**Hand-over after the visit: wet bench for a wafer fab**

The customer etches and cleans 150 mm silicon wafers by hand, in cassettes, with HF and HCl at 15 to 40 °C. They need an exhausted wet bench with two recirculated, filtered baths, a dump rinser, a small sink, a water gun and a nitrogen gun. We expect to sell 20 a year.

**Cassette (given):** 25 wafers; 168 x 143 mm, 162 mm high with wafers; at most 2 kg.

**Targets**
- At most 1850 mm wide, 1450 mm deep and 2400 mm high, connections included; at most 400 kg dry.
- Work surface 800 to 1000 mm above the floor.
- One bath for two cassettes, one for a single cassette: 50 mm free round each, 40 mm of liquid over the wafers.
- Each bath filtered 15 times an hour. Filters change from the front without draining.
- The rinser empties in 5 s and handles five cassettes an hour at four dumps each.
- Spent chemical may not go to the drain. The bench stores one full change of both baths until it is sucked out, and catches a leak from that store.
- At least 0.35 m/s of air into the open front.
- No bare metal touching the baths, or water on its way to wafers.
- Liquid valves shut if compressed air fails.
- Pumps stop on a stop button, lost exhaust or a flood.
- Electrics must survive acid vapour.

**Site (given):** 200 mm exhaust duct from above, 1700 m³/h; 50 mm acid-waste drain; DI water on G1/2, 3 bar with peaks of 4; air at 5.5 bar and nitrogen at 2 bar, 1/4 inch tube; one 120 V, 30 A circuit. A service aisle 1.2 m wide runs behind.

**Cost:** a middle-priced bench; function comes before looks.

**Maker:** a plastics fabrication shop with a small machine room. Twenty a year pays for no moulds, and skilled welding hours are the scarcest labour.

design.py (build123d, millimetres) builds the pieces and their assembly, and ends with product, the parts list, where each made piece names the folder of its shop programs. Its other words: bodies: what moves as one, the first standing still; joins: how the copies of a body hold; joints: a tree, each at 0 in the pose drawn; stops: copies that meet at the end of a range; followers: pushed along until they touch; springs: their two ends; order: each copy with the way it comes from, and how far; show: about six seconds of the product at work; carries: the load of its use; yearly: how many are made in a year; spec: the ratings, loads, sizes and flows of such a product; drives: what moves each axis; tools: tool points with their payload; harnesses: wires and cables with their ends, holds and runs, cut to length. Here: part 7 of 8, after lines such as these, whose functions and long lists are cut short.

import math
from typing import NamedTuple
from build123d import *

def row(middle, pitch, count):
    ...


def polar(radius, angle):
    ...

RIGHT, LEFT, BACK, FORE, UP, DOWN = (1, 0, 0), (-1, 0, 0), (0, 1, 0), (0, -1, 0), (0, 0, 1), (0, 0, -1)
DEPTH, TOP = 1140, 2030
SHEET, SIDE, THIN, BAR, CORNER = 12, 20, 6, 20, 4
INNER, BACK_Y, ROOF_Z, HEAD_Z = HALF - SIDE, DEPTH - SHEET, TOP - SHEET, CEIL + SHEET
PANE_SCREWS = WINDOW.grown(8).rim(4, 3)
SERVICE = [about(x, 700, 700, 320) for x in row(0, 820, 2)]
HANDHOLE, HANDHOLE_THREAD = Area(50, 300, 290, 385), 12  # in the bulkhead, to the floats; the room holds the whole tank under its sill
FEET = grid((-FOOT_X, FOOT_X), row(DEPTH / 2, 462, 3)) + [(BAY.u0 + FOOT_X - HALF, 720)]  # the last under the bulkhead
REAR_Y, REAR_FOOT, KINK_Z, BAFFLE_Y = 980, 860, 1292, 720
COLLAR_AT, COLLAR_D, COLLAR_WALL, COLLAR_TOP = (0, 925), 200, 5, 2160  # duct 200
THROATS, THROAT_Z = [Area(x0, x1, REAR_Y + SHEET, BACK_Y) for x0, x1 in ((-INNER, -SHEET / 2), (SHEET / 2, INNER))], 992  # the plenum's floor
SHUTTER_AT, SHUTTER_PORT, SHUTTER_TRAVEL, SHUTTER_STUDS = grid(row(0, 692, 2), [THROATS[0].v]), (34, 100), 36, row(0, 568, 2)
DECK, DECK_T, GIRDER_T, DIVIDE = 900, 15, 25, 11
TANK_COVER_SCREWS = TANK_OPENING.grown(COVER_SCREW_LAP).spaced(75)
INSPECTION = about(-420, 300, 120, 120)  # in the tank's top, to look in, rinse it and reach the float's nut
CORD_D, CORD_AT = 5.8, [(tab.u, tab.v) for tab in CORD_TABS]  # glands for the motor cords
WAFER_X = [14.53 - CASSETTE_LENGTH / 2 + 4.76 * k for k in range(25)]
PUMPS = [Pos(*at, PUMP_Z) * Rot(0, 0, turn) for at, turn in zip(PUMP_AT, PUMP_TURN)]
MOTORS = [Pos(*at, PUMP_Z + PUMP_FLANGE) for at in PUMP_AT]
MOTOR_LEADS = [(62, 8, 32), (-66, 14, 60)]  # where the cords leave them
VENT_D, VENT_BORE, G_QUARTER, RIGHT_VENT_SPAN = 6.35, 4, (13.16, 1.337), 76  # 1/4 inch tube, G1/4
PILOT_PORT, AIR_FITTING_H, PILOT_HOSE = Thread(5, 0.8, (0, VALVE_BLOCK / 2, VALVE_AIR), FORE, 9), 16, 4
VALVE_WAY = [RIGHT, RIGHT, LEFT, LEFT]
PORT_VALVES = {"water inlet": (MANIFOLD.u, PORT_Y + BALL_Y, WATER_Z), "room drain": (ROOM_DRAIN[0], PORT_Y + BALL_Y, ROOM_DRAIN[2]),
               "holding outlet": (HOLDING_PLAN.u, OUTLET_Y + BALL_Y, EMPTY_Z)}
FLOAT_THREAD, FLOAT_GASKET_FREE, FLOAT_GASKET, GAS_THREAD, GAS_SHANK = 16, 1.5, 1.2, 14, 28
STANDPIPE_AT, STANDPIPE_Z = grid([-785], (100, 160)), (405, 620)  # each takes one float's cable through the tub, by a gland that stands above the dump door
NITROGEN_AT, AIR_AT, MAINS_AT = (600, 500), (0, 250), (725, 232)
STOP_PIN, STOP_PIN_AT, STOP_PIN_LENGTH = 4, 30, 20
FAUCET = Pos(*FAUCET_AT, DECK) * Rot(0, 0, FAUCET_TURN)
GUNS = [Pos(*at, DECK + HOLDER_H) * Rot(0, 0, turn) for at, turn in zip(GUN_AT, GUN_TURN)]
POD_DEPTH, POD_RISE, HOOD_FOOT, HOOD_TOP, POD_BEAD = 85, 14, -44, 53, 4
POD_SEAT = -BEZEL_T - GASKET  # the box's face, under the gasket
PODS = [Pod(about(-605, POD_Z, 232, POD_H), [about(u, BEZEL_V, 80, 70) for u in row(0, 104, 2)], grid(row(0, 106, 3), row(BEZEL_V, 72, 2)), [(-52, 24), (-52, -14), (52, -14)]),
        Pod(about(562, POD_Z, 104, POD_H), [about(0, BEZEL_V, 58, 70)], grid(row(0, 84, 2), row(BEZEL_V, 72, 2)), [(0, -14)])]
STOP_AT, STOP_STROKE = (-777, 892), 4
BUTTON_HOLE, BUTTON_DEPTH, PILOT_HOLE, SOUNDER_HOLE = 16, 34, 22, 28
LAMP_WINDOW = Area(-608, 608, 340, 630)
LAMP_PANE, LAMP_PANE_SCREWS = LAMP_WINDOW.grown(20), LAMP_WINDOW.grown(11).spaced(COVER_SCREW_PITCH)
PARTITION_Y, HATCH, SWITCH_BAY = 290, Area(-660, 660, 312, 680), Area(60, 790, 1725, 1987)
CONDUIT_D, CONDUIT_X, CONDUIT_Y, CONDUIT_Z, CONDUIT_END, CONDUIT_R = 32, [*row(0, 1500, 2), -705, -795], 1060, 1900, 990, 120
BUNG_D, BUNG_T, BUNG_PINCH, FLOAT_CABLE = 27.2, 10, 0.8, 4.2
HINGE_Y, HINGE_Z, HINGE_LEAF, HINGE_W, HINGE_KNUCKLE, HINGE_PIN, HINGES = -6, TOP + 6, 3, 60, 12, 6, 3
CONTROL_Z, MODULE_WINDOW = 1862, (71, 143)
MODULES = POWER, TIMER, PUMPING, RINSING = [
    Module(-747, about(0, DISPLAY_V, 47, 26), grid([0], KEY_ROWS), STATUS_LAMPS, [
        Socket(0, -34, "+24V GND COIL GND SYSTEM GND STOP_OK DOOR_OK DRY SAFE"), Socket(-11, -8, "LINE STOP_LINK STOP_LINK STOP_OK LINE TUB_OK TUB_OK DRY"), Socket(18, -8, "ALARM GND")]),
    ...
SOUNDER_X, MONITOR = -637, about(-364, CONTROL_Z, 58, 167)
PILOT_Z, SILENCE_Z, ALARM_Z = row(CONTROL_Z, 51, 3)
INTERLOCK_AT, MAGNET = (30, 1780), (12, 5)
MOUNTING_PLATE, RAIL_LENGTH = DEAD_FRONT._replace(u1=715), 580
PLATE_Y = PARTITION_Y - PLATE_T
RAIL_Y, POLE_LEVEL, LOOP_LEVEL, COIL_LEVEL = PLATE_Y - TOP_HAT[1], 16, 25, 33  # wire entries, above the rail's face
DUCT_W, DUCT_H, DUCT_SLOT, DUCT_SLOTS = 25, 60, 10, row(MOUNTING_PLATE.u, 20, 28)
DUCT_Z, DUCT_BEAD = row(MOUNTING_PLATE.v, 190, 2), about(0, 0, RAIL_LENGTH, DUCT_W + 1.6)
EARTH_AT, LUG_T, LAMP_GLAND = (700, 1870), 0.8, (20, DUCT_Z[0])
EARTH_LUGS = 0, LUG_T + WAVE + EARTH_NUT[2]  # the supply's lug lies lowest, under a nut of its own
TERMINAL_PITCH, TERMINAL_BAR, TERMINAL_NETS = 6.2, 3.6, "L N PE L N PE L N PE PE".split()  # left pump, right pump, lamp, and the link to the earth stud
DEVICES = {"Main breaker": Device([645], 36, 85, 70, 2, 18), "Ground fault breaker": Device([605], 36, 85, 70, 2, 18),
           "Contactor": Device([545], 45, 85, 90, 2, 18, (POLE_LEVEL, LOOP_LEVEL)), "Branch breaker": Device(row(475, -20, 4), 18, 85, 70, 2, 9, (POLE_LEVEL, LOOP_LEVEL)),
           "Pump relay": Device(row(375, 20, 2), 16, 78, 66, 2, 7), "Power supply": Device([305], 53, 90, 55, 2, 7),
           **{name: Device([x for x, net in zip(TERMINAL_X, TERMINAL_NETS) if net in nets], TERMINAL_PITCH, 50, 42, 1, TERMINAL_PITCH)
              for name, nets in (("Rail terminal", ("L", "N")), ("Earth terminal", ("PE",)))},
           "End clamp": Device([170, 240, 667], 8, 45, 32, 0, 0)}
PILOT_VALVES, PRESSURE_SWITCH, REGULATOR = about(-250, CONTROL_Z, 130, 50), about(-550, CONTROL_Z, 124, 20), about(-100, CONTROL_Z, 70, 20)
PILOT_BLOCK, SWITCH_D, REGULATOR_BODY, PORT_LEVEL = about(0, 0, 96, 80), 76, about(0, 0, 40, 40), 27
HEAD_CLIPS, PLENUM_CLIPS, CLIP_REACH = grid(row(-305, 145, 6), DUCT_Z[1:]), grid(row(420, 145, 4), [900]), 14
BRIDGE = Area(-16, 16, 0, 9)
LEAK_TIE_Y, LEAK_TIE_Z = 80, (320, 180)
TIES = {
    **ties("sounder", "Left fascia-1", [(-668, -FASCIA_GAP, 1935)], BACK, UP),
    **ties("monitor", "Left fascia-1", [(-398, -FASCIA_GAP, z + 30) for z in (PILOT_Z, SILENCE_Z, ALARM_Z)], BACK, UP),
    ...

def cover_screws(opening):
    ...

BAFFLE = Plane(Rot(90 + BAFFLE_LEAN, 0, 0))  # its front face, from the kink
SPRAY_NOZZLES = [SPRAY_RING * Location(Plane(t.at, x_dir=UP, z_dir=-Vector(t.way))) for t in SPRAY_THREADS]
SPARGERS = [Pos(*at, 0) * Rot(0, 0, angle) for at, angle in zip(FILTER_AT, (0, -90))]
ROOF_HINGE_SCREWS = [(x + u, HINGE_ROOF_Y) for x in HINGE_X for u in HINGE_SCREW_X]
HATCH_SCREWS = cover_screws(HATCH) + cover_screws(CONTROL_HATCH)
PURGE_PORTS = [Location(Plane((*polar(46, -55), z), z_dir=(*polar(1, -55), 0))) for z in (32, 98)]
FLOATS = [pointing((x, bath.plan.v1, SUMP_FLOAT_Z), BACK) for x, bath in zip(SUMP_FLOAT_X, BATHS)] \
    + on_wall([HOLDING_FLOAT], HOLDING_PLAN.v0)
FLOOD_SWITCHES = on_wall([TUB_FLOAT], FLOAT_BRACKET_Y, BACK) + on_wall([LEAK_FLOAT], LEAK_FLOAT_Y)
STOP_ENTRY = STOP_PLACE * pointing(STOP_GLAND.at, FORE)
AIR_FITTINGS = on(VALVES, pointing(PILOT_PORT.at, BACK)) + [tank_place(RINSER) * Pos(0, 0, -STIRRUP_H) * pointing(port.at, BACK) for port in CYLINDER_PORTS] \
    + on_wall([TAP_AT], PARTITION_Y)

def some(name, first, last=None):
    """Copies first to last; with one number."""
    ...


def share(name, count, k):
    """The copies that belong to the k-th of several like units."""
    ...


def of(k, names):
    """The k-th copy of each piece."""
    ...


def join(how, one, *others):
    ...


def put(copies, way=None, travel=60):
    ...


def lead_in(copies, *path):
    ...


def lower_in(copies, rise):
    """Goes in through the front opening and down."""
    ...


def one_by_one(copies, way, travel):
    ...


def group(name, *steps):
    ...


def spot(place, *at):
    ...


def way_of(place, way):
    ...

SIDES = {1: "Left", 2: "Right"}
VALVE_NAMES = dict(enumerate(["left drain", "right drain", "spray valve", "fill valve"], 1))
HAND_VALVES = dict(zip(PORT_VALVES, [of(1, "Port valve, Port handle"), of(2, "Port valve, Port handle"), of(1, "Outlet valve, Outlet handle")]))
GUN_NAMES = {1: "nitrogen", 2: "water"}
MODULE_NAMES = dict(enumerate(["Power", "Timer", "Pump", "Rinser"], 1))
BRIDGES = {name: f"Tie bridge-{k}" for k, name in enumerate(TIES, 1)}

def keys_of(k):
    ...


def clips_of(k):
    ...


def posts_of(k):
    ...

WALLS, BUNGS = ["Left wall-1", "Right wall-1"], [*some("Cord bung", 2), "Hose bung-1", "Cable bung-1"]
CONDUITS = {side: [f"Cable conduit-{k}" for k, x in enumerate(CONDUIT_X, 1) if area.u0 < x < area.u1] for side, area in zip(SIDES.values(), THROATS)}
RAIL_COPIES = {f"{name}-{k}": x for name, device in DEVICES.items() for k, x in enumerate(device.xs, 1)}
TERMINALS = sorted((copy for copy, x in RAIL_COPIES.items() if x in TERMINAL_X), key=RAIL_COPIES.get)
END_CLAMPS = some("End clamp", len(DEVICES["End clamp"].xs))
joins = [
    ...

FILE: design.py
    *[j for k, side in SIDES.items() for j in (
        *join("rests", f"{side} deck-1", *share("Side ledge", 2, k), *share("Cross ledge", 2, k)),
        *join("weld", f"Cord tab-{k}", f"Well side-{2 * k - 1}", "Well wall-2"),
        *[j for girth in some(f"{side} girth", 2) for j in join("weld", girth, f"{side} bath body-1", f"{side} bath flange-1")],
        *[[f"{side} girth-{n}", f"{side} bearer-{n}", "rests"] for n in (1, 2)],
        *join("rests", f"{side} diffuser-1", *posts_of(k)),
        *join("rests", f"{side} pump plate-1", f"{side} bath flange-1"),
        *join("weld", f"{side} bath body-1", f"{side} weir-1", f"Sparger block-{k}", f"Pipe stub-{k + 6}", *posts_of(k)),
        *join("weld", f"{side} sparger-1", f"Sparger block-{k}", f"{side} weir-1", f"Pipe cap-{k}"),
        *join("weld", f"Pump column-{k}", f"Pump flange-{k}", f"Pump cover-{k}"),
        *join("press", f"Pump shaft-{k}", f"Shaft coupling-{k}"),
        *join("weld", f"Shaft sleeve-{k}", f"Impeller-{k}"),
        *join("press", f"Counterface cup-{k}", f"Pump flange-{k}"),
        *join("glue", f"Shaft screw-{k}", f"Shaft coupling-{k}"),  # thread lock that a key undoes
        *join("weld", f"Discharge pipe-{k}", f"Pump casing-{k}", f"Filter tube-{k}"),
        *join("weld", f"Filter tube-{k}", f"Filter base-{k}"),
        *join("press", f"Filter cartridge-{k}", f"Post ring-{k}"),  # pushed over the O-ring by hand
        *join("press", f"V ring-{k}", f"Shaft sleeve-{k}"),  # stretched over it
        *join("press", f"Vent plug-{k}", f"Tube fitting-{k}"),
        *join("crimp", f"{side} vent tube-1", f"Tube fitting-{k}"),  # the fitting's nut squeezes a ferrule onto it, and can be undone
        *join("weld", f"{side} pod bead-1", f"{side} pod box-1", "Front panel-1"),
        *join("weld", f"{side} pod hood-1", f"{side} pod box-1", *share("Pod cheek", 2, k)),
        *join("glue", f"{side} lid-1", f"Lid handle-{k}"),
        *join("press", f"Trigger pin-{k}", f"Gun body-{k}"))],
    *[[a, b, "weld"] for line in (  # each union stands as one piece, but parts at its nut
        ["Pipe stub-7", "Valve union-1", "Pipe stub-1", "Valve body-1", "Pipe stub-3", "Valve union-3", "Pipe stub-9", "Elbow-1", "Down pipe-1"],
        ["Pipe stub-8", "Valve union-2", "Pipe stub-2", "Valve body-2", "Pipe stub-4", "Valve union-4", "Drain pipe-1", "Valve union-5", "Pipe stub-10", "Elbow-2", "Down pipe-2"],
        ["Port valve-1", "Water pipe-1", "Water manifold-1", "Manifold hanger-1", "Deck girder-2"],
        ["Water manifold-1", "Feed pipe-1", "Valve body-3", "Spray riser-1", "Riser union-1", "Pipe stub-5", "Elbow-3", "Spray ring-1", "Spray cap-1"],
        ["Water manifold-1", "Feed pipe-2", "Valve body-4", "Fill riser-1", "Riser union-2", "Pipe stub-6", "Elbow-4", "Fill nozzle-1"],
        ["Manifold plug-1", "Water manifold-1", "Faucet pipe-1", "Faucet union-1", "Faucet riser-1", "Faucet socket-1"], ["Faucet body-1", "Gooseneck-1", "Spout-1"],
        ["Holding body-1", "Emptying pipe-1"], ["Base bulkhead-1", "Pipe stub-11", "Elbow-5", "Room drain-1", "Port valve-2"],
        ["Tub outlet-1", "Main elbow-1", "Main drain-1", "Drain union-1"]) for a, b in zip(line, line[1:])],
    *join("press", "Head partition-1", *clips_of(1)),
    *join("weld", "Pressure tap-1", "Head partition-1", "Head rear wall-1"),
    *join("press", "Lower back-1", *clips_of(2)),
    *[[*of(k, "Standpipe cap, Standpipe"), "weld"] for k in (1, 2)],
    *join("press", "Dump seal-1", "Dump door-1"),  # stretched into its groove, and drawn so
    *join("press", "Sink hose-1", "Spout-1"),  # warmed and pushed over the barb
    *join("weld", "Faucet barrel-1", "Faucet body-1"),
    *join("press", "Plug pin-1", "Faucet plug-1"),
    *join("weld", "Right deck-1", *some("Gun holder", 2)),
    *join("press", "Head front-1", *some("Fascia buffer", 4)),
    *join("weld", "Head front-1", "Sound membrane-1"),  # heat-sealed round its rim
    *join("press", "Head front-1", *some("Left fascia seal", 2), "Right fascia seal-1"),
    *[[f"Cap vent-{k}", f"Valve cap-{k}", "press"] for k in VALVE_NAMES],
    *[j for k, name in MODULE_NAMES.items() for j in join("solder", f"{name} board-1", *keys_of(k)) + join("press", f"{name} face-1", *share("Light pipe", 4, k))],
    *[[f"Module overlay-{k}", f"{name} face-1", "glue"] for k, name in MODULE_NAMES.items()],  # transfer adhesive, left off for 3 mm round each key
    *[[f"Module case-{k}", f"{name} face-1", "glue"] for k, name in MODULE_NAMES.items()],  # a film of peelable sealant; the screws hold the face
    *[[f"{name} window-1", f"{name} face-1", "glue"] for name in ("Timer", "Rinser")],
    *join("solder", "Power board-1", "Pad switch-1"),
    *join("glue", "Off pad-1", "Pad switch-1"),
    *join("snap", "Top hat rail-1", *RAIL_COPIES),
    *[[f"Duct cover-{k}", f"Wiring duct-{k}", "snap"] for k in (1, 2)],
    *join("press", "Earth stud-1", "Mounting plate-1"),
    *join("press", "Interlock magnet-1", "Right fascia-1"),
]


def bridge_step(*rows):
    return put([copy for name, copy in BRIDGES.items() if name.startswith(rows)], TIES[f"{rows[0]} 1"].out, 30)


def throat_steps(k):
    """The shutter's nuts are reached through the service opening."""
    side = SIDES[k]
    way = (0, 0, SERVICE[k - 1].v - THROAT_Z), (SERVICE[k - 1].u - SHUTTER_AT[k - 1][0], 0, 0), (0, 250, 0)
    return [group(f"{side} throat", put(f"{side} throat-1"), put(CONDUITS[side], UP)), put(f"@{side} throat", BACK, 900),
            put(f"Shutter-{k}", BACK, 200), put(share("Throat washer", 2, k), UP), put(share("Shutter bolt", 2, k), UP),
            lead_in(share("Shutter washer", 2, k), *way), lead_in(share("Shutter nut", 2, k), *way)]


def float_steps(k):
    inward, out = (way_of(FLOATS[k - 1], way) for way in (DOWN, UP))
    return [group(f"float {k}", put(f"Float switch-{k}"), put(f"Float gasket-{k}", inward, 80)), put(f"@float {k}", out, 80), put(f"Float nut-{k}", inward, 70)]


def valve_steps(k):
    way, back = VALVE_WAY[k - 1], Vector(VALVE_WAY[k - 1]) * -1
    return [group(f"plunger {k}", put(f"Valve plunger-{k}"), put(f"Piston ring-{k}", way, 20), *one_by_one(of(k, "Air ring, Stem ring, Seat ring"), back, 60)),
            put(f"@plunger {k}", way, 110), *one_by_one(of(k, "Valve spring, Valve cap, Cap vent"), way, 60), put(share("Valve washer", 4, k), way), put(share("Valve screw", 4, k), way, 70),
            put(f"Air fitting-{k}", way_of(AIR_FITTINGS[k - 1], UP), 20)]


def bath_steps(k):
    side, along = SIDES[k], way_of(SPARGERS[k - 1], RIGHT)
    return [group(f"{side} weir", put(f"Sparger block-{k}"), put(f"{side} sparger-1", along), put(f"{side} weir-1", along, 600), put(f"Pipe cap-{k}", along)),
            group(f"{side} bath", put(f"{side} bath body-1"), put(f"Pipe stub-{k + 6}", DOWN), put(posts_of(k), UP), put(f"@{side} weir", UP, 320), put(f"{side} bath end-1", LEFT),
                  put(f"{side} bath end-2", RIGHT), put(f"{side} girth-1", FORE), put(f"{side} girth-2", BACK), *float_steps(k),
                  put(f"{side} diffuser-1", UP, 300), put(f"{side} bath flange-1", UP)),
            lower_in(f"@{side} bath", 450)]


def pump_steps(k):
    side, toward, away = SIDES[k], way_of(PUMPS[k - 1], RIGHT), way_of(PUMPS[k - 1], LEFT)
    motor = [f"{side} motor-1", f"{side} motor shaft-1"] + (["Right motor flange-1", "Right motor cap-1"] if side == "Right" else [])
    plugs = [put(f"Purge fitting-{n}", way_of(port, UP)) for n, port in enumerate(PURGE_PORTS, 1)] if side == "Right" else []
    return [group(f"{side} filter base", put(f"Filter base-{k}"), put(f"Spigot ring-{k}", DOWN), put(f"Post ring-{k}", UP)),
            group(f"{side} wet end", put(f"Pump casing-{k}"), put(f"Discharge pipe-{k}", toward), put(f"Filter tube-{k}", toward), put(f"@{side} filter base", DOWN)),
            group(f"{side} column", put(f"Pump column-{k}"), put(f"Pump flange-{k}", UP), put(f"Pump cover-{k}", DOWN), put(f"Cover ring-{k}", DOWN),
                  put(of(k, "Counterface, Counterface cup"), UP)),
            group(f"{side} impeller", put(f"Impeller-{k}"), put(f"Shaft sleeve-{k}", UP)),
            group(f"{side} lantern plug", put(f"Lantern plug-{k}"), put(f"Lantern ring-{k}", toward, 20)),
            group(f"{side} shaft", put(f"Shaft coupling-{k}"), put(f"Pump shaft-{k}", DOWN)),
            group(f"{side} rotor", put(motor), *plugs, put(f"@{side} shaft", DOWN), put(f"Shaft screw-{k}", away)),
            group(f"{side} pump", put(f"{side} pump plate-1"), put(f"@{side} column", UP, 230),
                  *[put(share(f"Flange {name}", 4, k), UP) for name in ("washer", "bolt")],
                  put(f"@{side} impeller", DOWN, 200), put(f"V ring-{k}", UP), put(f"@{side} rotor", UP, 230),
                  *one_by_one(share("Motor washer", 4, k) + share("Motor screw", 4, k), DOWN, 40), put(f"@{side} lantern plug", away, 30),
                  put(f"@{side} wet end", DOWN, 260), *one_by_one(share("Casing screw", 4, k), UP, 30)),
            lower_in(f"@{side} pump", 370)]


def filter_steps(k):
    """With the decks laid, as in service."""
    side = SIDES[k]
    return [group(f"{side} vent", put(f"Tube fitting-{k}"), put(f"Vent plug-{k}", DOWN)),
            lower_in(f"Filter cartridge-{k}", 320), put(f"Cap ring-{k}", UP, 100), put(f"Filter cap-{k}", UP, 120), put(f"@{side} vent", UP)]


def gun_steps(k):
    name = GUN_NAMES[k]
    back, fore, beside = (way_of(GUNS[k - 1], way) for way in (BACK, FORE, RIGHT))
    return [group(f"{name} poppet", put(f"Gun poppet-{k}"), *one_by_one(of(k, "Poppet ring, Guide ring"), fore, 30)),
            group(f"{name} plug", put(f"Gun plug-{k}"), put(f"Chamber ring-{k}", fore)),
            group(f"{name} tail", put(f"Gun tail-{k}"), put(f"Tail ring-{k}", UP, 20), put(f"Hose nut-{k}", DOWN)),
            group(f"{name} gun", put(f"Gun body-{k}"), put(f"@{name} tail", DOWN), put(f"Tail screw-{k}", back), *one_by_one(of(k, "Passage ring, Passage screw"), UP, 20),
                  put(f"@{name} poppet", back), put(f"Gun spring-{k}", back), put(f"@{name} plug", back),
                  put(f"Gun trigger-{k}", fore), put(f"Trigger pin-{k}", beside), put(f"{name.title()} nozzle-1", fore)),
            put(f"@{name} gun", UP, 250)]


def module_steps(k):
    name = MODULE_NAMES[k]
    window = [put(f"{name} window-1", FORE)] if name in ("Timer", "Rinser") else []
    off_pad = one_by_one(["Pad switch-1", "Off pad-1"], FORE, 60) if name == "Power" else []
    return [group(f"{name} board", put(f"{name} board-1"), put(keys_of(k), FORE), *off_pad),
            group(f"{name} face", put(f"{name} face-1"), put(share("Light pipe", 4, k), FORE), *window, put(f"Module overlay-{k}", FORE)),
            *one_by_one(of(k, "Module gasket, Module case"), FORE, 60), put(f"@{name} board", FORE), put(share("Board screw", 4, k), FORE),
            put(f"@{name} face", FORE), put(share("Module screw", 4, k), FORE)]


def hinge_steps(k):
    hinges = zip(share("Hinge leaf", HINGES, k), share("Hinge base", HINGES, k))
    return [*[put(list(hinge), BACK) for hinge in hinges], put(share("Leaf washer", 2 * HINGES, k), BACK), put(share("Leaf screw", 2 * HINGES, k), BACK)]


POD_OUT, POD_IN = way_of(PODS[0].place, UP), way_of(PODS[0].place, DOWN)
order = [
    put("Front panel-1"), put(["Left pod box-1", "Right pod box-1"], BACK, 120), put(["Left pod hood-1", "Right pod hood-1"], BACK), put(some("Pod cheek", 4), BACK, 100),
    put(["Left pod bead-1", "Right pod bead-1"], DOWN), put("Stop box-1", BACK), put("Stop gland-1", DOWN), put(some("Pod gland", 2), POD_IN, 20),
    put(WALLS, BACK), put(["Left floor-1", "Right floor-1"], DOWN), put("Base rail-1", DOWN), put("Base bulkhead-1", RIGHT),
    put(some("Foot block", len(FEET)), DOWN),
    *[step for k in range(1, len(FEET) + 1) for step in (group(f"foot {k}", put(f"Levelling foot-{k}"), put(f"Foot nut-{k}", UP)), put(f"@foot {k}", DOWN))],
    put(some("Tank guide", 2), UP), put(some("Tank runner", 3), UP), *one_by_one(["Pipe stub-11", "Elbow-5"], RIGHT, 60), put("Room drain-1", BACK),
    group("leak float", put("Leak bracket-1"), put("Flood switch-2", FORE, 80), put("Float nut-5", BACK, 70)), bridge_step("room"), put("@leak float", UP),
    put("Tub rib-1", UP, 1800),
    group("tub", put("Tub-1"), put("Tub outlet-1", DOWN), put("Main elbow-1", DOWN), put("Main drain-1", BACK), put(some("Tub sleeve", 3) + some("Standpipe", 2), UP, 120),
          put([*some("Standpipe cap", 2), "Float bracket-1", "Hose bar-1"], UP), put(some("Standpipe gland", 2) + some("Pipe grommet", 4, 6), UP),
          put("Flood switch-1", BACK, 80), put("Float nut-4", FORE, 70)),
    lead_in("@tub", (0, 0, 120), (0, 1200, 0)), put(["Deck girder-1", "Deck girder-4"], BACK, 1200), put("Lower back-1", BACK, 100),
    group("holding tank", put("Holding body-1"), put("Holding end-1", LEFT), put("Holding end-2", RIGHT), lead_in("Emptying pipe-1", (0, -130, 0), (0, 0, 320)),
          *float_steps(3), put("Holding top-1", UP), put(some("Pipe grommet", 3), UP),
          put("Inspection gasket-1", UP), put("Inspection cover-1", UP), put(some("Inspection screw", len(cover_screws(INSPECTION))), UP)),
    put("@holding tank", BACK, 1000),
    group("left drain", put("Valve body-1"), *one_by_one(["Pipe stub-1", "Valve union-1"], UP, 60),
          *one_by_one(["Pipe stub-3", "Valve union-3", "Pipe stub-9", "Elbow-1"], LEFT, 60), put("Down pipe-1", DOWN), *valve_steps(1)),
    group("right drain", put("Valve body-2"), *one_by_one(["Pipe stub-2", "Valve union-2"], UP, 60),
          *one_by_one(["Pipe stub-4", "Valve union-4", "Drain pipe-1", "Valve union-5", "Pipe stub-10", "Elbow-2"], LEFT, 60), put("Down pipe-2", DOWN), *valve_steps(2)),
    group("water", put("Water manifold-1"), put("Manifold plug-1", FORE), put("Water pipe-1", BACK), put("Manifold hanger-1", UP), put("Faucet pipe-1", RIGHT),
          put("Faucet union-1", UP), put(some("Feed pipe", 2), LEFT), put(some("Valve body", 3, 4), LEFT), put(["Spray riser-1", "Fill riser-1"], UP), put("Tube fitting-3", RIGHT),
          put(some("Riser union", 2), UP), *valve_steps(3), *valve_steps(4)),
    put("@right drain", UP, 200), put("@left drain", UP, 200), put("Breather pipe-1", UP, 200), lead_in("@water", (0, -60, 0), (0, 0, 1600)),
    put("Deck girder-2", UP, 1300), group("girder", put("Deck girder-3"), bridge_step("girder")), put("@girder", UP, 1300),
    put(clips_of(2), FORE), put("Drain union-1", BACK),
    group("tank cover", put("Tank cover-1"), put("Pipe grommet-7", BACK)),
    put("Tank gasket-1", BACK), put("@tank cover", BACK), put(some("Tank cover screw", len(TANK_COVER_SCREWS)), BACK),
    *[put(valve, BACK) for valve in HAND_VALVES.values()], put(some("Port cap", len(PORT_VALVES)), BACK),
    put(["Gas inlet-1", "Purge inlet-1"], BACK, 80), *map(bridge_step, ["apron", "wall", "back"]),
    put(some("Well wall", 2), UP, 1200), put(some("Well side", 4), UP, 1300), put(some("Left bearer", 4) + some("Right bearer", 2), UP, 1300), put(some("Sink stringer", 2), UP, 1300),
    put(some("Side ledge", 4) + some("Cross ledge", 4), UP, 1200), put(["Sink stop-1", "Faucet bracket-1", *some("Cord tab", 2)], UP, 1200),
    group("faucet socket", put("Faucet socket-1"), put("Faucet riser-1", DOWN)), put("@faucet socket", UP, 1300), put(some("Deck gland", 2), UP),
    group("rear wall", put("Rear wall-1"), put(some("Low grille", 2), FORE), put(some("High grille", 2), BAFFLE.z_dir), put("Plenum web-1", BACK)),
    put("@rear wall", UP, 1200), lower_in("Rear rim-1", 40), *[lower_in(rim, 40) for rim in some("Side rim", 4)], lower_in("Front rim-1", 40),
    put(["Left post-1", "Right post-1"], FORE),
    put("Ceiling-1", UP, 400), put("Head front-1", FORE), put(["Head partition-1", "Head rear wall-1"], UP, 400), put(some("Lamp carrier", 2), UP, 400),
    bridge_step("signal", "pilots", "exhaust"), bridge_step("hinge", "drop", "loom"), bridge_step("corner"), put("Pressure tap-1", BACK, 450), put("Air fitting-7", FORE),
    *throat_steps(1), *throat_steps(2), put("Upper back-1", BACK), put("Interlock switch-1", FORE),
    put(["Pilot valves-1", "Pressure switch-1", "Air regulator-1"], UP, 300), put([*some("Partition screw", 6), *clips_of(1), "Lamp gland-1", *BUNGS], FORE),
    group("roof", put("Roof-1"), put("Damper quadrant-1", UP), put("Damper washer-1", LEFT), put("Damper bolt-1", LEFT), put("Exhaust collar-1", UP, 150),
          put("Damper shaft-1", RIGHT, 260), put("Damper blade-1", UP, 200), put("Damper lever-1", RIGHT), put("Damper washer-2", RIGHT), put("Damper nut-1", RIGHT)),
    put("@roof", UP, 100),
    *bath_steps(1), *bath_steps(2),
    group("sink", put("Sink body-1"), put("Sink end-1", LEFT), put("Sink end-2", RIGHT), put("Sink flange-1", UP), put("Sink strainer-1", DOWN), put("Sink tailpipe-1", DOWN)),
    lower_in("@sink", 530),
    group("dump door", put("Dump stirrup-1"), put(["Dump cylinder-1", "Dump rod-1"], DOWN, 80), put(some("Air fitting", 5, 6), BACK, 20),
          put(some("Cylinder screw", 4), UP), put("Dump door-1", UP), put("Dump seal-1", UP)),

    group("spray ring", put("Spray ring-1"), *[put(f"Spray nozzle-{k}", way_of(place, UP), 20) for k, place in enumerate(SPRAY_NOZZLES, 1)],
          put(some("Spray post", 2), RIGHT), put(["Spray cap-1", "Elbow-3"], RIGHT), put("Pipe stub-5", DOWN)),
    group("rinser", put("Rinser body-1"), put("Rinser inlet end-1", RIGHT), put("Fill nozzle-1", RIGHT), put("Cassette rest-1", UP, 200),
          put("Elbow-4", RIGHT), put("Pipe stub-6", DOWN), put("Rinser end-1", LEFT), put("Rinser flange-1", UP),
          put(some("Short rinser weir", 2), UP), put(some("Long rinser weir", 2), UP), put(some("Lid lug", 2) + ["Lid rest-1"], UP),
          put("@spray ring", UP, 100), put("@dump door", DOWN), put("Lid block-1", UP), put("Lid pin-1", RIGHT, 130)),
    lower_in("@rinser", 520),
    *pump_steps(1), *pump_steps(2),
    group("plug", put("Faucet plug-1"), *one_by_one(["Plug ring-2", "Plug ring-1"], way_of(FAUCET, BACK), 60)),
    group("faucet", put("Faucet body-1"), put("Socket ring-1", DOWN), put("Faucet nut-1", UP, 100),
          put("Faucet barrel-1", way_of(FAUCET, FORE)), *one_by_one(["Faucet ring-1", "Faucet seat-1"], UP, 70),
          put("@plug", way_of(FAUCET, FORE), 80), lead_in("Plug pin-1", (0, 0, -STOP_PIN_LENGTH - 1), Vector(way_of(FAUCET, RIGHT)) * 60),
          put("Gooseneck-1", UP), put("Spout-1", DOWN), put("Sink hose-1", DOWN, 250)),
    group("right deck", put("Right deck-1"), put(some("Gun holder", 2), UP)),
    lead_in("Left deck-1", (0, 0, 200), (30, 0, 0), (0, -1100, 0)), lower_in("@right deck", 300), lower_in("@faucet", 300),
    *filter_steps(1), *filter_steps(2), lead_in("Left vent tube-1", (0, 0, 100), (30, 0, 0), (0, -1100, 0)), lower_in("Right vent tube-1", 120),
    *gun_steps(1), *gun_steps(2),
    put("Cassette-1", UP, 360), put(some("Wafer", len(WAFER_X)), UP, 360),
    put(["Left lid-1", "Right lid-1", "Rinser lid-1"], UP, 200), put(some("Lid handle", 3), UP, 100),
    *[step for name, first, last in (("Timer", 1, 2), ("Rinser", 3, 3), ("Right", 4, 4)) for step in (
        group(f"{name} switches", put(f"{name} switch plate-1"), put(some("Pod button", first, last), POD_OUT), put(some("Button nut", first, last), POD_IN)),
        put(f"@{name} switches", POD_OUT, 120))],
    put(["Left pod gasket-1", "Right pod gasket-1"], POD_OUT, 120), put(["Left pod bezel-1", "Right pod bezel-1"], POD_OUT, 120), put(some("Bezel screw", 10), POD_OUT, 100),
    group("stop", put("Stop guard-1"), put(["Stop switch-1", "Stop button-1"], FORE, 80), put("Panel nut-1", BACK)), put("@stop", FORE), put(some("Guard screw", 3), FORE), put("Port screw-1", RIGHT, 40),
    put("Window pane-1", RIGHT), put(some("Window screw", len(PANE_SCREWS)), RIGHT),
    put("Pane gasket-1", UP, 400), put("Lamp pane-1", UP, 400), put(some("Pane screw", len(LAMP_PANE_SCREWS)), UP, 400), put("Lamp-1", UP, 400), put(some("Lamp screw", 2), UP, 400),
    group("switchgear", put("Mounting plate-1"), put(["Top hat rail-1", *some("Wiring duct", 2)], FORE), put(some("Rail screw", 6), FORE),
          put([copy for copy in RAIL_COPIES if copy not in TERMINALS + END_CLAMPS], FORE), *[put([copy, copy.replace("-", " bar-")], FORE) for copy in TERMINALS],
          put(END_CLAMPS, FORE), put("Earth stud-1", BACK)),
    put("@switchgear", FORE, 350), put(some("Standoff", 4), FORE, 350), put("Mains gland-1", UP),
    *one_by_one(of(1, "Earth lock washer, Earth nut") + of(2, "Earth lock washer, Earth nut"), FORE, 350),
    *[step for k in MODULE_NAMES for step in module_steps(k)], put(["Sound membrane-1", *some("Fascia buffer", 4), *some("Left fascia seal", 2), "Right fascia seal-1"], FORE),
    put(some("Duct cover", 2), FORE, 300), put("Dead front-1", FORE, 300), put(some("Plate screw", 4), FORE, 300),
    group("left fascia", put("Left fascia-1"), bridge_step("sounder", "monitor"), put("Monitor plate-1", FORE), put([*some("Sounder", 2), "Silence button-1"], FORE),
          put(["Pilot lamp-1", "Pilot lens-1"], FORE), put([*some("Sounder nut", 2), "Button nut-5", "Panel nut-2"], BACK), *hinge_steps(1)),
    group("right fascia", put("Right fascia-1"), put("Interlock magnet-1", BACK), *hinge_steps(2)),
    put("@left fascia", FORE, 100), put("@right fascia", FORE, 100), put(some("Hinge screw", len(ROOF_HINGE_SCREWS)), UP),
    put(["Hatch gasket-1", "Control gasket-1"], UP), put(["Roof hatch-1", "Control hatch-1"], UP), put(some("Hatch screw", len(HATCH_SCREWS)) + ["Gas inlet-2", "Purge inlet-2"], UP),
    put(some("Service gasket", 2), BACK), put(some("Service cover", 2), BACK), put(some("Cover screw", 2 * len(cover_screws(SERVICE[0]))), BACK),
    put("Bulkhead gasket-1", RIGHT), put("Bulkhead cover-1", RIGHT), put(some("Bulkhead screw", len(cover_screws(HANDHOLE))), RIGHT),
]


POLES, PLUG_LOOP = [(1, "L", "black"), (2, "N", "white")], 148  # the loop lets a module be drawn out to unplug it
CORE_COLOURS = "brown", "white", "green", "yellow"
TAIL_REACH, FEED_TAIL, CORD_TAILS = 27, 22.5, {"L": 23.5, "N": 22.2, "PE": 23.5}  # where wires part in front of their terminals, and their free lengths from there


def up_conduit(k):
    """From below its lower mouth to its bung."""
    x = CONDUIT_X[k]
    bend = [[x, CONDUIT_Y - CONDUIT_R + u, CONDUIT_Z - CONDUIT_R + v] for u, v in (polar(CONDUIT_R, angle) for angle in (0, 30, 60, 90))]
    return [[x, CONDUIT_Y, CONDUIT_END - 10], [x, CONDUIT_Y, CONDUIT_END + 30], [x, CONDUIT_Y, KINK_Z], *bend, [x, PARTITION_Y + 60, CONDUIT_Z]]


def in_bung(k, u=0, v=0):
    return {"bung": {"by": BUNGS[k], "at": [CONDUIT_X[k] + u, PARTITION_Y + BUNG_T / 2, CONDUIT_Z - v], "along": FORE}}


def tied(bundle, *names):
    """The ties whose names begin so, round a bundle of that diameter."""
    return {name: {"tie": BRIDGES[name], "at": list(Vector(tie.at) + Vector(tie.out) * (BRIDGE.h + bundle / 2)), "along": tie.along}
            for name, tie in TIES.items() if name.startswith(names)}


def end(copy, by, at, out, across=RIGHT, pitch=2.5):
    return {"on": copy, "by": by, "at": list(at), "out": out, "row": across, "pitch": pitch}


def plug_of(board, socket):
    return {"board": f"{board} board-1", "ref": f"J{socket}", "keyed": "coding pins", "fitted_in_place": True}


def terminal(copy, side, level=POLE_LEVEL):
    """Ferrules in a rail device; side: 1 above, -1 below."""
    device = DEVICES[copy.rsplit("-", 1)[0]]
    return end(copy, "ferrule", (RAIL_COPIES[copy], RAIL_Y - level, MOUNTING_PLATE.v + side * device.height / 2), (0, 0, side), pitch=device.pitch)


def strip_ends(side, first, count):
    """Ferrules in neighbouring rail terminals, by their nets."""
    return {TERMINAL_NETS[k]: terminal(TERMINALS[k], side) for k in range(first, first + count)}


def parting(ends):
    """Where the wires to neighbouring ferrules part."""
    out = Vector(ends["L"]["out"])
    return {"at": list(sum((Vector(ferrule["at"]) for ferrule in ends.values()), Vector()) / len(ends) + out * TAIL_REACH), "along": list(-out)}


def duct_at(ferrules, lane):
    """In the duct, at the slot nearest to the ferrules; lane: the height above the plate."""
    return [min(DUCT_SLOTS, key=lambda x: abs(x - ferrules["at"][0])), PLATE_Y - lane, DUCT_Z[ferrules["at"][2] > MOUNTING_PLATE.v]]


def in_duct(ferrules, length):
    """A short link only dips into it."""
    return {"in": f"Wiring duct-{1 + (ferrules['out'][2] > 0)}"} if length > 130 else {}


def link(name, net, start, finish, lane, length, gauge, amps):
    """Live and neutral from one rail device to the next."""
    return {"name": name, "after": "Earth stud-1", "ends": {"from": start, "to": finish},
            "runs": [{"via": ["from", length, duct_at(start, lane), duct_at(finish, lane), "to"], "dressed": True} | in_duct(start, length)],
            "wires": [[f"{net} {pole}", f"from.{k}", f"to.{k}", f"AWG{gauge} 600 V {colour}", amps] for k, pole, colour in POLES]}


def feed(net, start, first, lane, length, amps):
    """Live and neutral from a rail device to a load's terminals."""
    ends = strip_ends(start["out"][2], first, 2)
    return {"name": f"{net} feed", "after": "Earth stud-1", "ends": {"from": start, **ends}, "holds": {"fork": parting(ends)},
            "runs": [{"via": ["from", length, duct_at(start, lane), duct_at(parting(ends), lane), "fork"], "dressed": True} | in_duct(start, length),
                     *[["fork", FEED_TAIL, pole] for pole in ends]],
            "wires": [[f"{net} {pole}", f"from.{k}", f"{pole}.1", f"AWG18 600 V {colour}", amps] for k, pole, colour in POLES]}


def holds_in_row(name, first, last, length):
    """A row of holds with the same free length between them."""
    return [item for n in range(first, last + 1) for item in (length, f"{name} {n}")][1:]


def cord(net, amps, load, ends, lane, holds, *run):
    """From a load through a duct to its three terminals."""
    jacket = parting(ends) | {"by": "strip"}
    cores = [(k, f"{net} {pole}", pole, colour, amps) for k, pole, colour in POLES] + [(3, "PE", "PE", "green-yellow", 0)]
    return {"name": f"{net} cord", "after": "@switchgear", "ends": {"load": load, "jacket": jacket, **ends}, "holds": holds,
            "runs": [["load", *run, list(Vector(duct_at(jacket, lane)) + Vector(jacket["along"]) * 14), "jacket"], *[["jacket", CORD_TAILS[pole], pole] for pole in ends]],
            "cables": [{"kind": "3x0.75 cable", "d": 5.7, "from": "jacket", "to": "load", "cores": [[name, str(k), str(k), *rest] for k, name, _, *rest in cores]}],
            "wires": [[name, f"jacket.{k}", f"{pole}.1", f"0.75 mm2 flex {colour}", current] for k, name, pole, colour, current in cores]}


def motor_cord(k, motor, clips, wall, run):
    holds = {"deck": {"by": f"Deck gland-{k + 1}", "at": [*CORD_AT[k], DECK + 10], "along": DOWN}, **in_bung(k),
             **{f"clip {n}": {"by": copy, "at": [x, wall - CLIP_REACH, z], "along": RIGHT} for n, (copy, (x, z)) in enumerate(zip(clips_of(k + 1), clips), 1)}}
    load = end(motor, "lead", spot(MOTORS[k], MOTOR_LEADS[k]), DOWN)  # the cord goes on to the terminals in the motor's box
    return cord(f"{SIDES[k + 1]} pump", PUMP_AMPS[k], load, strip_ends(1, 3 * k, 3), 22, holds, *run)


def wire(board, socket, pin, other, amps, colour="blue", gauge=22):
    """From a pin of a module's plug."""
    net = MODULES[list(MODULE_NAMES.values()).index(board)].sockets[socket - 1].nets[pin - 1]
    return [net, f"{board}.{pin}", other, f"AWG{gauge} flex {'white' if net == 'GND' else colour}", amps]


def signal_cable(kind, d, board, first, count, to, amps):
    """From the pins of a module's second plug."""
    pins = zip(range(first, first + count), CORE_COLOURS)
    return {"kind": kind, "d": d, "from": board, "to": to, "cores": [[wire(board, 2, pin, to, amps)[0], str(pin), str(pin - first + 1), colour, amps] for pin, colour in pins]}


def hose(name, after, kind, start, end, *run, d=VENT_D):
    """A tube between two fittings, each given as (copy, place, way out)."""
    return {"name": name, "after": after, "ends": {key: {"on": copy, "by": "fitting", "at": at, "out": out} for key, (copy, at, out) in (("from", start), ("to", end))},
            "runs": [["from", *run, "to"]], "cables": [{"kind": kind, "d": d, "from": "from", "to": "to"}]}


# Supply: 120 V, 60 Hz, 30 A through the roof gland to the main and ground-fault breakers. Ahead of the contactor a branch breaker feeds the
# 24 V 2.5 A supply; behind it three more feed the left pump (1.8 A) and the right pump (1.1 A) through their relays, and the lamp (0.4 A).
# Both contacts of the stop button and the fascia interlock lie in series with the contactor's coil. The tub's high-level float (a blocked
# drain), the leak float beside the holding tank and the exhaust switch lie in series too, and break it through a
# relay of the power board, which also feeds the other three modules. The pump board reads the sump and holding floats and works both relays,
# both drain pilots and the holding alarm; the rinser board works the spray, fill and dump pilots; the pod buttons go to timer and rinser.
# Earth goes from the mains cord to the stud, by the earth link to the rail, and from the earth terminals by their cords to both motors and the lamp.
# Coils, pilots, interlock and exhaust switch hang on the control loom, which is sleeved beside the mains wires; floats and buttons on the signal cables.
PUMP_AMPS, PORT_HEIGHT = (1.8, 1.1), PARTITION_Y - PORT_LEVEL
COILS = {name: terminal(copy, 1, level=COIL_LEVEL) for name, copy in {
    "contactor": "Contactor-1", "right relay": "Pump relay-2", "left relay": "Pump relay-1", "supply": "Power supply-1"}.items()}
MAIN_POLES, EARTH_STRIP = terminal("Main breaker-1", 1), terminal(TERMINALS[-1], -1)
BUTTON_ENDS = {name: end(f"Pod button-{k}", "solder", spot(pod.place, *at, POD_SEAT - BUTTON_DEPTH), POD_IN, pitch=5)
               for k, (name, (pod, at)) in enumerate(zip(("start", "stop", "rinse", "remote"), [(pod, at) for pod in PODS for at in pod.buttons]), 1)}
FLOAT_ENDS = {name: {"on": f"Float switch-{k}", "by": "M8 3", "at": spot(place, 0, 0, FLOAT_GASKET + 8), "out": way_of(place, UP), "row": RIGHT, "fitted_in_place": True}
              for k, (name, place) in enumerate(zip(("left sump", "right sump", "holding"), FLOATS), 1)}
FLOOD_ENDS = {name: end(f"Flood switch-{k}", "lead", spot(place, 0, 0, 8), way_of(place, UP), pitch=1.5)
              for k, (name, place) in enumerate(zip(("tub level", "leak"), FLOOD_SWITCHES), 1)}
LEAK_PLUG = [-INNER + BRIDGE.h + FLOAT_CABLE / 2, LEAK_TIE_Y, sum(LEAK_TIE_Z) / 2]
AIR_PORTS = {name: {"on": f"Air fitting-{k}", "by": "fitting", "at": spot(fitting, 0, 0, AIR_FITTING_H), "out": way_of(fitting, UP)}
             for k, (name, fitting) in enumerate(zip([*VALVE_NAMES.values(), "dump open", "dump shut"], AIR_FITTINGS), 1)}
PILOT_OUTLETS = row(CONTROL_Z, 13, len(AIR_PORTS))
harnesses = [
    {"name": "Mains cord", "after": "Mains gland-1",
     "ends": {"supply": {"by": "open", "at": [*MAINS_AT, COLLAR_TOP], "out": DOWN}, "jacket": {"by": "strip", "at": [*MAINS_AT, ROOF_Z - 20], "along": DOWN},
              "breaker": MAIN_POLES, "earth": {"on": "Earth stud-1", "by": "ring M5", "at": [EARTH_AT[0], PLATE_Y - EARTH_LUGS[0], EARTH_AT[1]], "out": UP, "row": FORE}},
     "holds": {"gland": {"by": "Mains gland-1", "at": [*MAINS_AT, TOP + 10], "along": DOWN}},
     "runs": [["supply", 120, "gland", 42, "jacket"],
              {"via": ["jacket", 162, [*MAINS_AT, 1934], [*MAIN_POLES["at"][:2], 1934], "breaker"], "dressed": True},
              ["jacket", 145, [MAINS_AT[0], 240, 1945], "earth"]],
     "cables": [{"kind": "3x6 cable", "d": 15, "from": "supply", "to": "jacket",
                 "cores": [["Supply L", "1", "1", "black", 4], ["Supply N", "2", "2", "white", 4], ["PE", "3", "3", "green-yellow"]]}],
     "wires": [["Supply L", "jacket.1", "breaker.1", "6 mm2 black", 4], ["Supply N", "jacket.2", "breaker.2", "6 mm2 white", 4], ["PE", "jacket.3", "earth.1", "6 mm2 green-yellow"]]},
    {"name": "Earth link", "after": "Earth nut-1",
     "ends": {"earth": {"on": "Earth stud-1", "by": "ring M5", "at": [EARTH_AT[0], PLATE_Y - EARTH_LUGS[1], EARTH_AT[1]], "out": DOWN, "row": FORE}, "strip": EARTH_STRIP},
     "runs": [{"via": ["earth", 620, [EARTH_AT[0], PLATE_Y - 10, DUCT_Z[0]], duct_at(EARTH_STRIP, 12), "strip"], "dressed": True, "in": "Wiring duct-1"}],
     "wires": [["PE", "earth.1", "strip.1", "AWG10 600 V green-yellow"]]},
    link("Main link", "Main", terminal("Main breaker-1", -1), terminal("Ground fault breaker-1", -1), 24, 124, 10, 4),
    link("Contactor feed", "Guarded", terminal("Ground fault breaker-1", 1), terminal("Contactor-1", 1), 20, 144, 10, 4),
    link("Control feed", "Guarded", terminal("Contactor-1", 1, LOOP_LEVEL), terminal("Branch breaker-1", 1), 29, 124, 10, 0.6),
    link("Left breaker feed", "Switched", terminal("Contactor-1", -1), terminal("Branch breaker-2", -1), 21, 144, 10, 2.2),
    link("Right breaker feed", "Switched", terminal("Contactor-1", -1, LOOP_LEVEL), terminal("Branch breaker-3", -1), 43, 174, 10, PUMP_AMPS[1]),
    link("Lamp breaker feed", "Switched", terminal("Branch breaker-2", -1, LOOP_LEVEL), terminal("Branch breaker-4", -1), 21, 124, 10, 0.4),
    link("Supply feed", "Control", terminal("Branch breaker-1", -1), terminal("Power supply-1", -1), 34, 288, 18, 0.6),
    link("Left relay feed", "Left branch", terminal("Branch breaker-2", 1), terminal("Pump relay-1", 1), 30, 213, 18, PUMP_AMPS[0]),
    link("Right relay feed", "Right branch", terminal("Branch breaker-3", 1), terminal("Pump relay-2", 1), 24, 172, 18, PUMP_AMPS[1]),
    feed("Lamp", terminal("Branch breaker-4", 1), 6, 18, 306, 0.4),
    feed("Left pump", terminal("Pump relay-1", -1), 0, 20, 268, PUMP_AMPS[0]),
    feed("Right pump", terminal("Pump relay-2", -1), 3, 27, 268, PUMP_AMPS[1]),
    motor_cord(0, "Left motor-1", HEAD_CLIPS, PARTITION_Y,
               [410, [-622, 785, 898], [-645, 830, 897], [-680, 856, 925], [-695, 885, 975], [-725, 910, 1000], [-752, 919, 970], "deck", 2040, [-752, 945, 820], [-750, 1020, 825], *up_conduit(0), "bung", 145,
                [-730, 252, 1935], *holds_in_row("clip", 1, 6, 146), 168, [150, PLATE_Y - 18, DUCT_Z[1] + 4]]),
    motor_cord(1, "Right motor cap-1", PLENUM_CLIPS, BACK_Y,
               [800, [272, 815, 920], [305, 852, 898], [365, 848, 898], [402, 790, 905], [380, 725, 897], [320, 710, 897], [262, 748, 897], [232, 800, 897],
                [170, 846, 897], [110, 860, 915], [78, 890, 955], "deck", 370, [75, 945, 820], [100, 1030, 830], [150, 1105, 890], *holds_in_row("clip", 1, 4, 146), 1860,
                [720, 1090, 910], *up_conduit(1), "bung", 683, [765, 250, 1925], [750, 272, 1955], [680, PLATE_Y - 11, DUCT_Z[1]], [240, PLATE_Y - 11, DUCT_Z[1] + 4]]),
    cord("Lamp", 0.4, end("Lamp-1", "lead", (LAMP_GLAND[0] + 40, LAMP_WINDOW.v - 80, 1760), FORE), strip_ends(-1, 6, 3), 32,
         {"gland": {"by": "Lamp gland-1", "at": [LAMP_GLAND[0], PARTITION_Y - 10, LAMP_GLAND[1]], "along": FORE}},
         135, "gland", 293, [55, 228, DUCT_Z[0]], [110, 245, DUCT_Z[0]], [190, 248, DUCT_Z[0] - 4]),
    {"name": "Control loom", "after": "@switchgear",
     "ends": {**COILS, **{name: plug_of(name, 1) for name in MODULE_NAMES.values()},
              "pilots": {"on": "Pilot valves-1", "by": "D-sub 9", "at": [PILOT_VALVES.u, PARTITION_Y - 20, CONTROL_Z + PILOT_BLOCK.v0], "out": DOWN, "row": RIGHT},
              "exhaust": end("Pressure switch-1", "screw", (PRESSURE_SWITCH.u, PORT_HEIGHT, CONTROL_Z - SWITCH_D / 2 - 8), DOWN),
              "interlock": end("Interlock switch-1", "lead", (INTERLOCK_AT[0], 28, INTERLOCK_AT[1]), BACK)},
     "holds": {**{f"at {name}": {"at": list(Vector(duct_at(COILS[name], 42)) - (15, 0, 0)), "along": LEFT} for name in ("left relay", "supply")},
               **tied(7, "drop", "loom"), **tied(5.5, "pilots"), **tied(3.7, "exhaust")},
     "runs": [*[{"via": [name, length, duct_at(COILS[name], 42), f"at {joins_at}"], "dressed": True, "cover": "sleeve"} | in_duct(COILS[name], length)
                for name, length, joins_at in (("contactor", 241, "left relay"), ("right relay", 84, "left relay"), ("left relay", 64, "left relay"), ("supply", 58, "supply"))],
              {"via": ["at left relay", 60, "at supply"], "dressed": True, "cover": "sleeve", "in": "Wiring duct-2"},
              {"via": ["at supply", 530, [90, 245, DUCT_Z[1]], [10, 180, 1960], [-15, 50, 1935], "drop 1"], "cover": "sleeve"},
              {"via": ["drop 1", 71, "drop 2", 68, *holds_in_row("loom", 1, 8, 96), PLUG_LOOP, "Power"], "cover": "spiral"},
              ["drop 1", 130, "interlock"], ["loom 1", PLUG_LOOP, "Rinser"], ["loom 3", PLUG_LOOP, "Pump"], ["loom 5", PLUG_LOOP, "Timer"],
              {"via": ["loom 2", 148, *holds_in_row("pilots", 1, 2, 111), 105, "pilots"], "cover": "sleeve"},
              {"via": ["loom 5", 132, [-470, 30, 1745], [-510, 55, 1725], *holds_in_row("exhaust", 1, 2, 134), 130, "exhaust"], "cover": "sleeve"}],
     "wires": [wire("Power", 1, 1, "supply.1", 0.7, "red", 20), wire("Power", 1, 2, "supply.2", 0.7, gauge=20),
               *[wire(board, 1, first + k, f"{other}.{pin + k}", amps) for board, first, count, other, pin, amps in (
                   ("Power", 3, 2, "contactor", 1, 0.13), ("Power", 5, 2, "Timer", 1, 0.45), ("Power", 7, 2, "interlock", 1, 0.13), ("Power", 9, 2, "exhaust", 1, 0.01),
                   ("Timer", 3, 2, "Pump", 1, 0.4), ("Timer", 5, 1, "Rinser", 3, 0.01), ("Pump", 3, 2, "Rinser", 1, 0.2), ("Pump", 5, 2, "left relay", 1, 0.04),
                   ("Pump", 7, 1, "right relay", 2, 0.02), ("Pump", 8, 3, "pilots", 1, 0.09), ("Rinser", 4, 4, "pilots", 4, 0.13)) for k in range(count)],
               ["PUMP_24V", "left relay.1", "right relay.1", "AWG22 flex blue", 0.02]]},
    {"name": "Sounder lead", "after": "@left fascia",
     "ends": {"Power": plug_of("Power", 3), "sounder": end("Sounder-1", "solder", (SOUNDER_X - 13, 5, CONTROL_Z), LEFT, UP)},
     "holds": tied(3.5, "sounder", "hinge 1"),
     "runs": [{"via": ["sounder", 90, "sounder 1", 205, [-690, 60, 1975], "hinge 1", PLUG_LOOP, "Power"], "cover": "sleeve"}],
     "wires": [wire("Power", 3, pin, f"sounder.{pin}", 0.02) for pin in (1, 2)]},
    {"name": "Monitor leads", "after": "@left fascia",
     "ends": {"Pump": plug_of("Pump", 3), "pilot": end("Pilot lamp-1", "solder", (MONITOR.u - 10, 5, PILOT_Z), LEFT, UP),
              "silence": end("Silence button-1", "solder", (MONITOR.u - 7, 3, SILENCE_Z), LEFT, UP), "horn": end("Sounder-2", "solder", (MONITOR.u - 13, 3, ALARM_Z), LEFT, UP)},
     "holds": tied(5, "monitor", "hinge 2"),
     "runs": [["pilot", 44, "monitor 1", 55, "monitor 2", 55, "monitor 3"], ["silence", 46, "monitor 2"], ["horn", 42, "monitor 3"],
              {"via": ["monitor 3", 195, [-365, 65, 1975], "hinge 2", PLUG_LOOP, "Pump"], "cover": "sleeve"}],
     "wires": [wire("Pump", 3, 2 * k + pin, f"{name}.{pin}", 0.02) for k, name in enumerate(("horn", "pilot", "silence")) for pin in (1, 2)]},
    {"name": "Signal cables", "after": "@rinser",
     "ends": {**{name: plug_of(name, 2) for name in ("Power", "Timer", "Pump")}, **BUTTON_ENDS, **FLOAT_ENDS,
              "tub level": FLOOD_ENDS["tub level"], "leak": {"by": "M8 3", "at": LEAK_PLUG, "out": UP, "row": RIGHT, "mates": "Leak float lead.plug", "fitted_in_place": True},
              **{f"{side.lower()} pod": {"by": "strip", "at": spot(PODS[k - 1].place, 0, 0, 12 - POD_DEPTH), "along": POD_OUT} for k, side in SIDES.items()},
              "stop box": {"by": "strip", "at": spot(STOP_ENTRY, 0, 0, -10), "along": UP},
              "stop button": end("Stop switch-1", "screw", (STOP_AT[0] + 10, 38, STOP_AT[1]), RIGHT, FORE, 3)},
     "holds": {**tied(13, "corner", "signal"), **tied(11, "back"), **tied(9, "wall", "girder"), **tied(5.7, "apron"), **tied(FLOAT_CABLE, "room 1"),
               **{f"{side.lower()} gland": {"by": f"Pod gland-{k}", "at": spot(PODS[k - 1].place, 0, 0, -POD_DEPTH - 10), "along": POD_OUT} for k, side in SIDES.items()},
               **{f"standpipe {k}": {"by": f"Standpipe gland-{k}", "at": [*at, STANDPIPE_Z[1] + THIN + 10], "along": DOWN} for k, at in enumerate(STANDPIPE_AT, 1)},
               "stop gland": {"by": "Stop gland-1", "at": spot(STOP_ENTRY, 0, 0, 10), "along": UP},
               "mouth": {"at": [CONDUIT_X[3], CONDUIT_Y, CONDUIT_END - 20], "along": DOWN}, "fan": {"at": [CONDUIT_X[3], PARTITION_Y - 30, CONDUIT_Z], "along": FORE}},
     "runs": [{"via": ["mouth", 1685, *up_conduit(3), "fan"], "cover": "ties"},  # the bundle is laid whole where its cables part into the bung's holes
              ["fan", 280, "Power"],
              {"via": ["fan", 130, "corner 1", 140, *holds_in_row("signal", 1, 5, 86), 260, "Pump"], "cover": "ties"}, ["signal 3", 260, "Timer"],
              {"via": ["mouth", 345, [-780, 1055, 860], [-780, 1030, 760], *holds_in_row("wall", 1, 4, 252)], "cover": "ties"},
              ["wall 4", 285, [-775, 75, 725], [-755, 32, 780], "stop gland", 20, "stop box"],
              ["stop box", 75, [-746, 20, 888], [-752, 19, 906], [-744, 34, 904], "stop button"], ["wall 4", 335, [-760, 90, 705], [-650, 90, 695], "left gland", 22, "left pod"],
              *[["left pod", 110, name] for name in ("start", "stop", "rinse")],
              {"via": ["mouth", 135, *holds_in_row("back", 1, 6, 146), 262, [52, 1105, 870], [55, 1085, 790], "girder 1"], "cover": "ties"},
              ["back 1", 300, "left sump"],
              ["wall 3", 430, [-780, 300, 745], [-778, 150, 750], "standpipe 1", 335, [*STANDPIPE_AT[0], STANDPIPE_Z[0]], "room 1", 41, "leak"],
              ["wall 3", 315, [-790, 230, 705], "standpipe 2", 750, [*STANDPIPE_AT[1], STANDPIPE_Z[0] - 15], [-700, 110, 310], [-470, 90, 325], "holding"],
              ["girder 1", 275, "right sump"], ["girder 1", 410, [120, 1000, 600], "tub level"],
              [*holds_in_row("girder", 1, 4, 302), 145, *holds_in_row("apron", 1, 4, 131), 148, [545, 70, 705], "right gland", 22, "right pod", 80, "remote"]],
     "cables": [signal_cable("4x0.5 cable", 5.7, "Power", 1, 4, "stop box", 0.13),
                *[signal_cable("2x0.25 cable", FLOAT_CABLE, "Power", 2 * k + 5, 2, name, 0.01) for k, name in enumerate(FLOOD_ENDS)],
                signal_cable("4x0.5 cable", 5.7, "Timer", 1, 4, "left pod", 0.01), signal_cable("2x0.75 cable", 5.7, "Timer", 5, 2, "right pod", 0.01),
                *[signal_cable("2x0.25 cable", FLOAT_CABLE, "Pump", 2 * k + 1, 2, name, 0.01) for k, name in enumerate(("left sump", "right sump", "holding"))]],
     "wires": [[net, start, finish, f"0.5 mm2 flex {colour}", 0.01] for net, start, finish, colour in (
         ("GND", "left pod.1", "start.1", "brown"), ("GND", "start.1", "stop.1", "brown"), ("GND", "stop.1", "rinse.1", "brown"),
         ("START", "left pod.2", "start.2", "white"), ("STOP", "left pod.3", "stop.2", "green"), ("RINSE", "left pod.4", "rinse.2", "yellow"),
         ("GND", "right pod.1", "remote.1", "brown"), ("REMOTE", "right pod.2", "remote.2", "white"))]
     + [[net, f"stop box.{pin}", f"stop button.{pin}", f"0.5 mm2 flex {colour}", 0.13]
        for pin, (net, colour) in enumerate(zip(POWER.sockets[1].nets, CORE_COLOURS), 1)]},
    {"name": "Leak float lead", "after": "@leak float",
     "ends": {"float": FLOOD_ENDS["leak"], "plug": {"by": "M8 3", "at": LEAK_PLUG, "out": DOWN, "row": RIGHT, "mates": "Signal cables.leak"}},
     "holds": tied(FLOAT_CABLE, "room 2"), "runs": [["float", 560, [-440, 55, 68], [-600, 55, 66], [-780, 70, 80], "room 2", 41, "plug"]],
     "cables": [{"kind": "2x0.25 PTFE cable", "d": FLOAT_CABLE, "from": "plug", "to": "float",
                 "cores": [[net, str(pin), str(pin), colour, 0.01] for pin, (net, colour) in enumerate(zip(POWER.sockets[1].nets[-2:], CORE_COLOURS), 1)]}]},
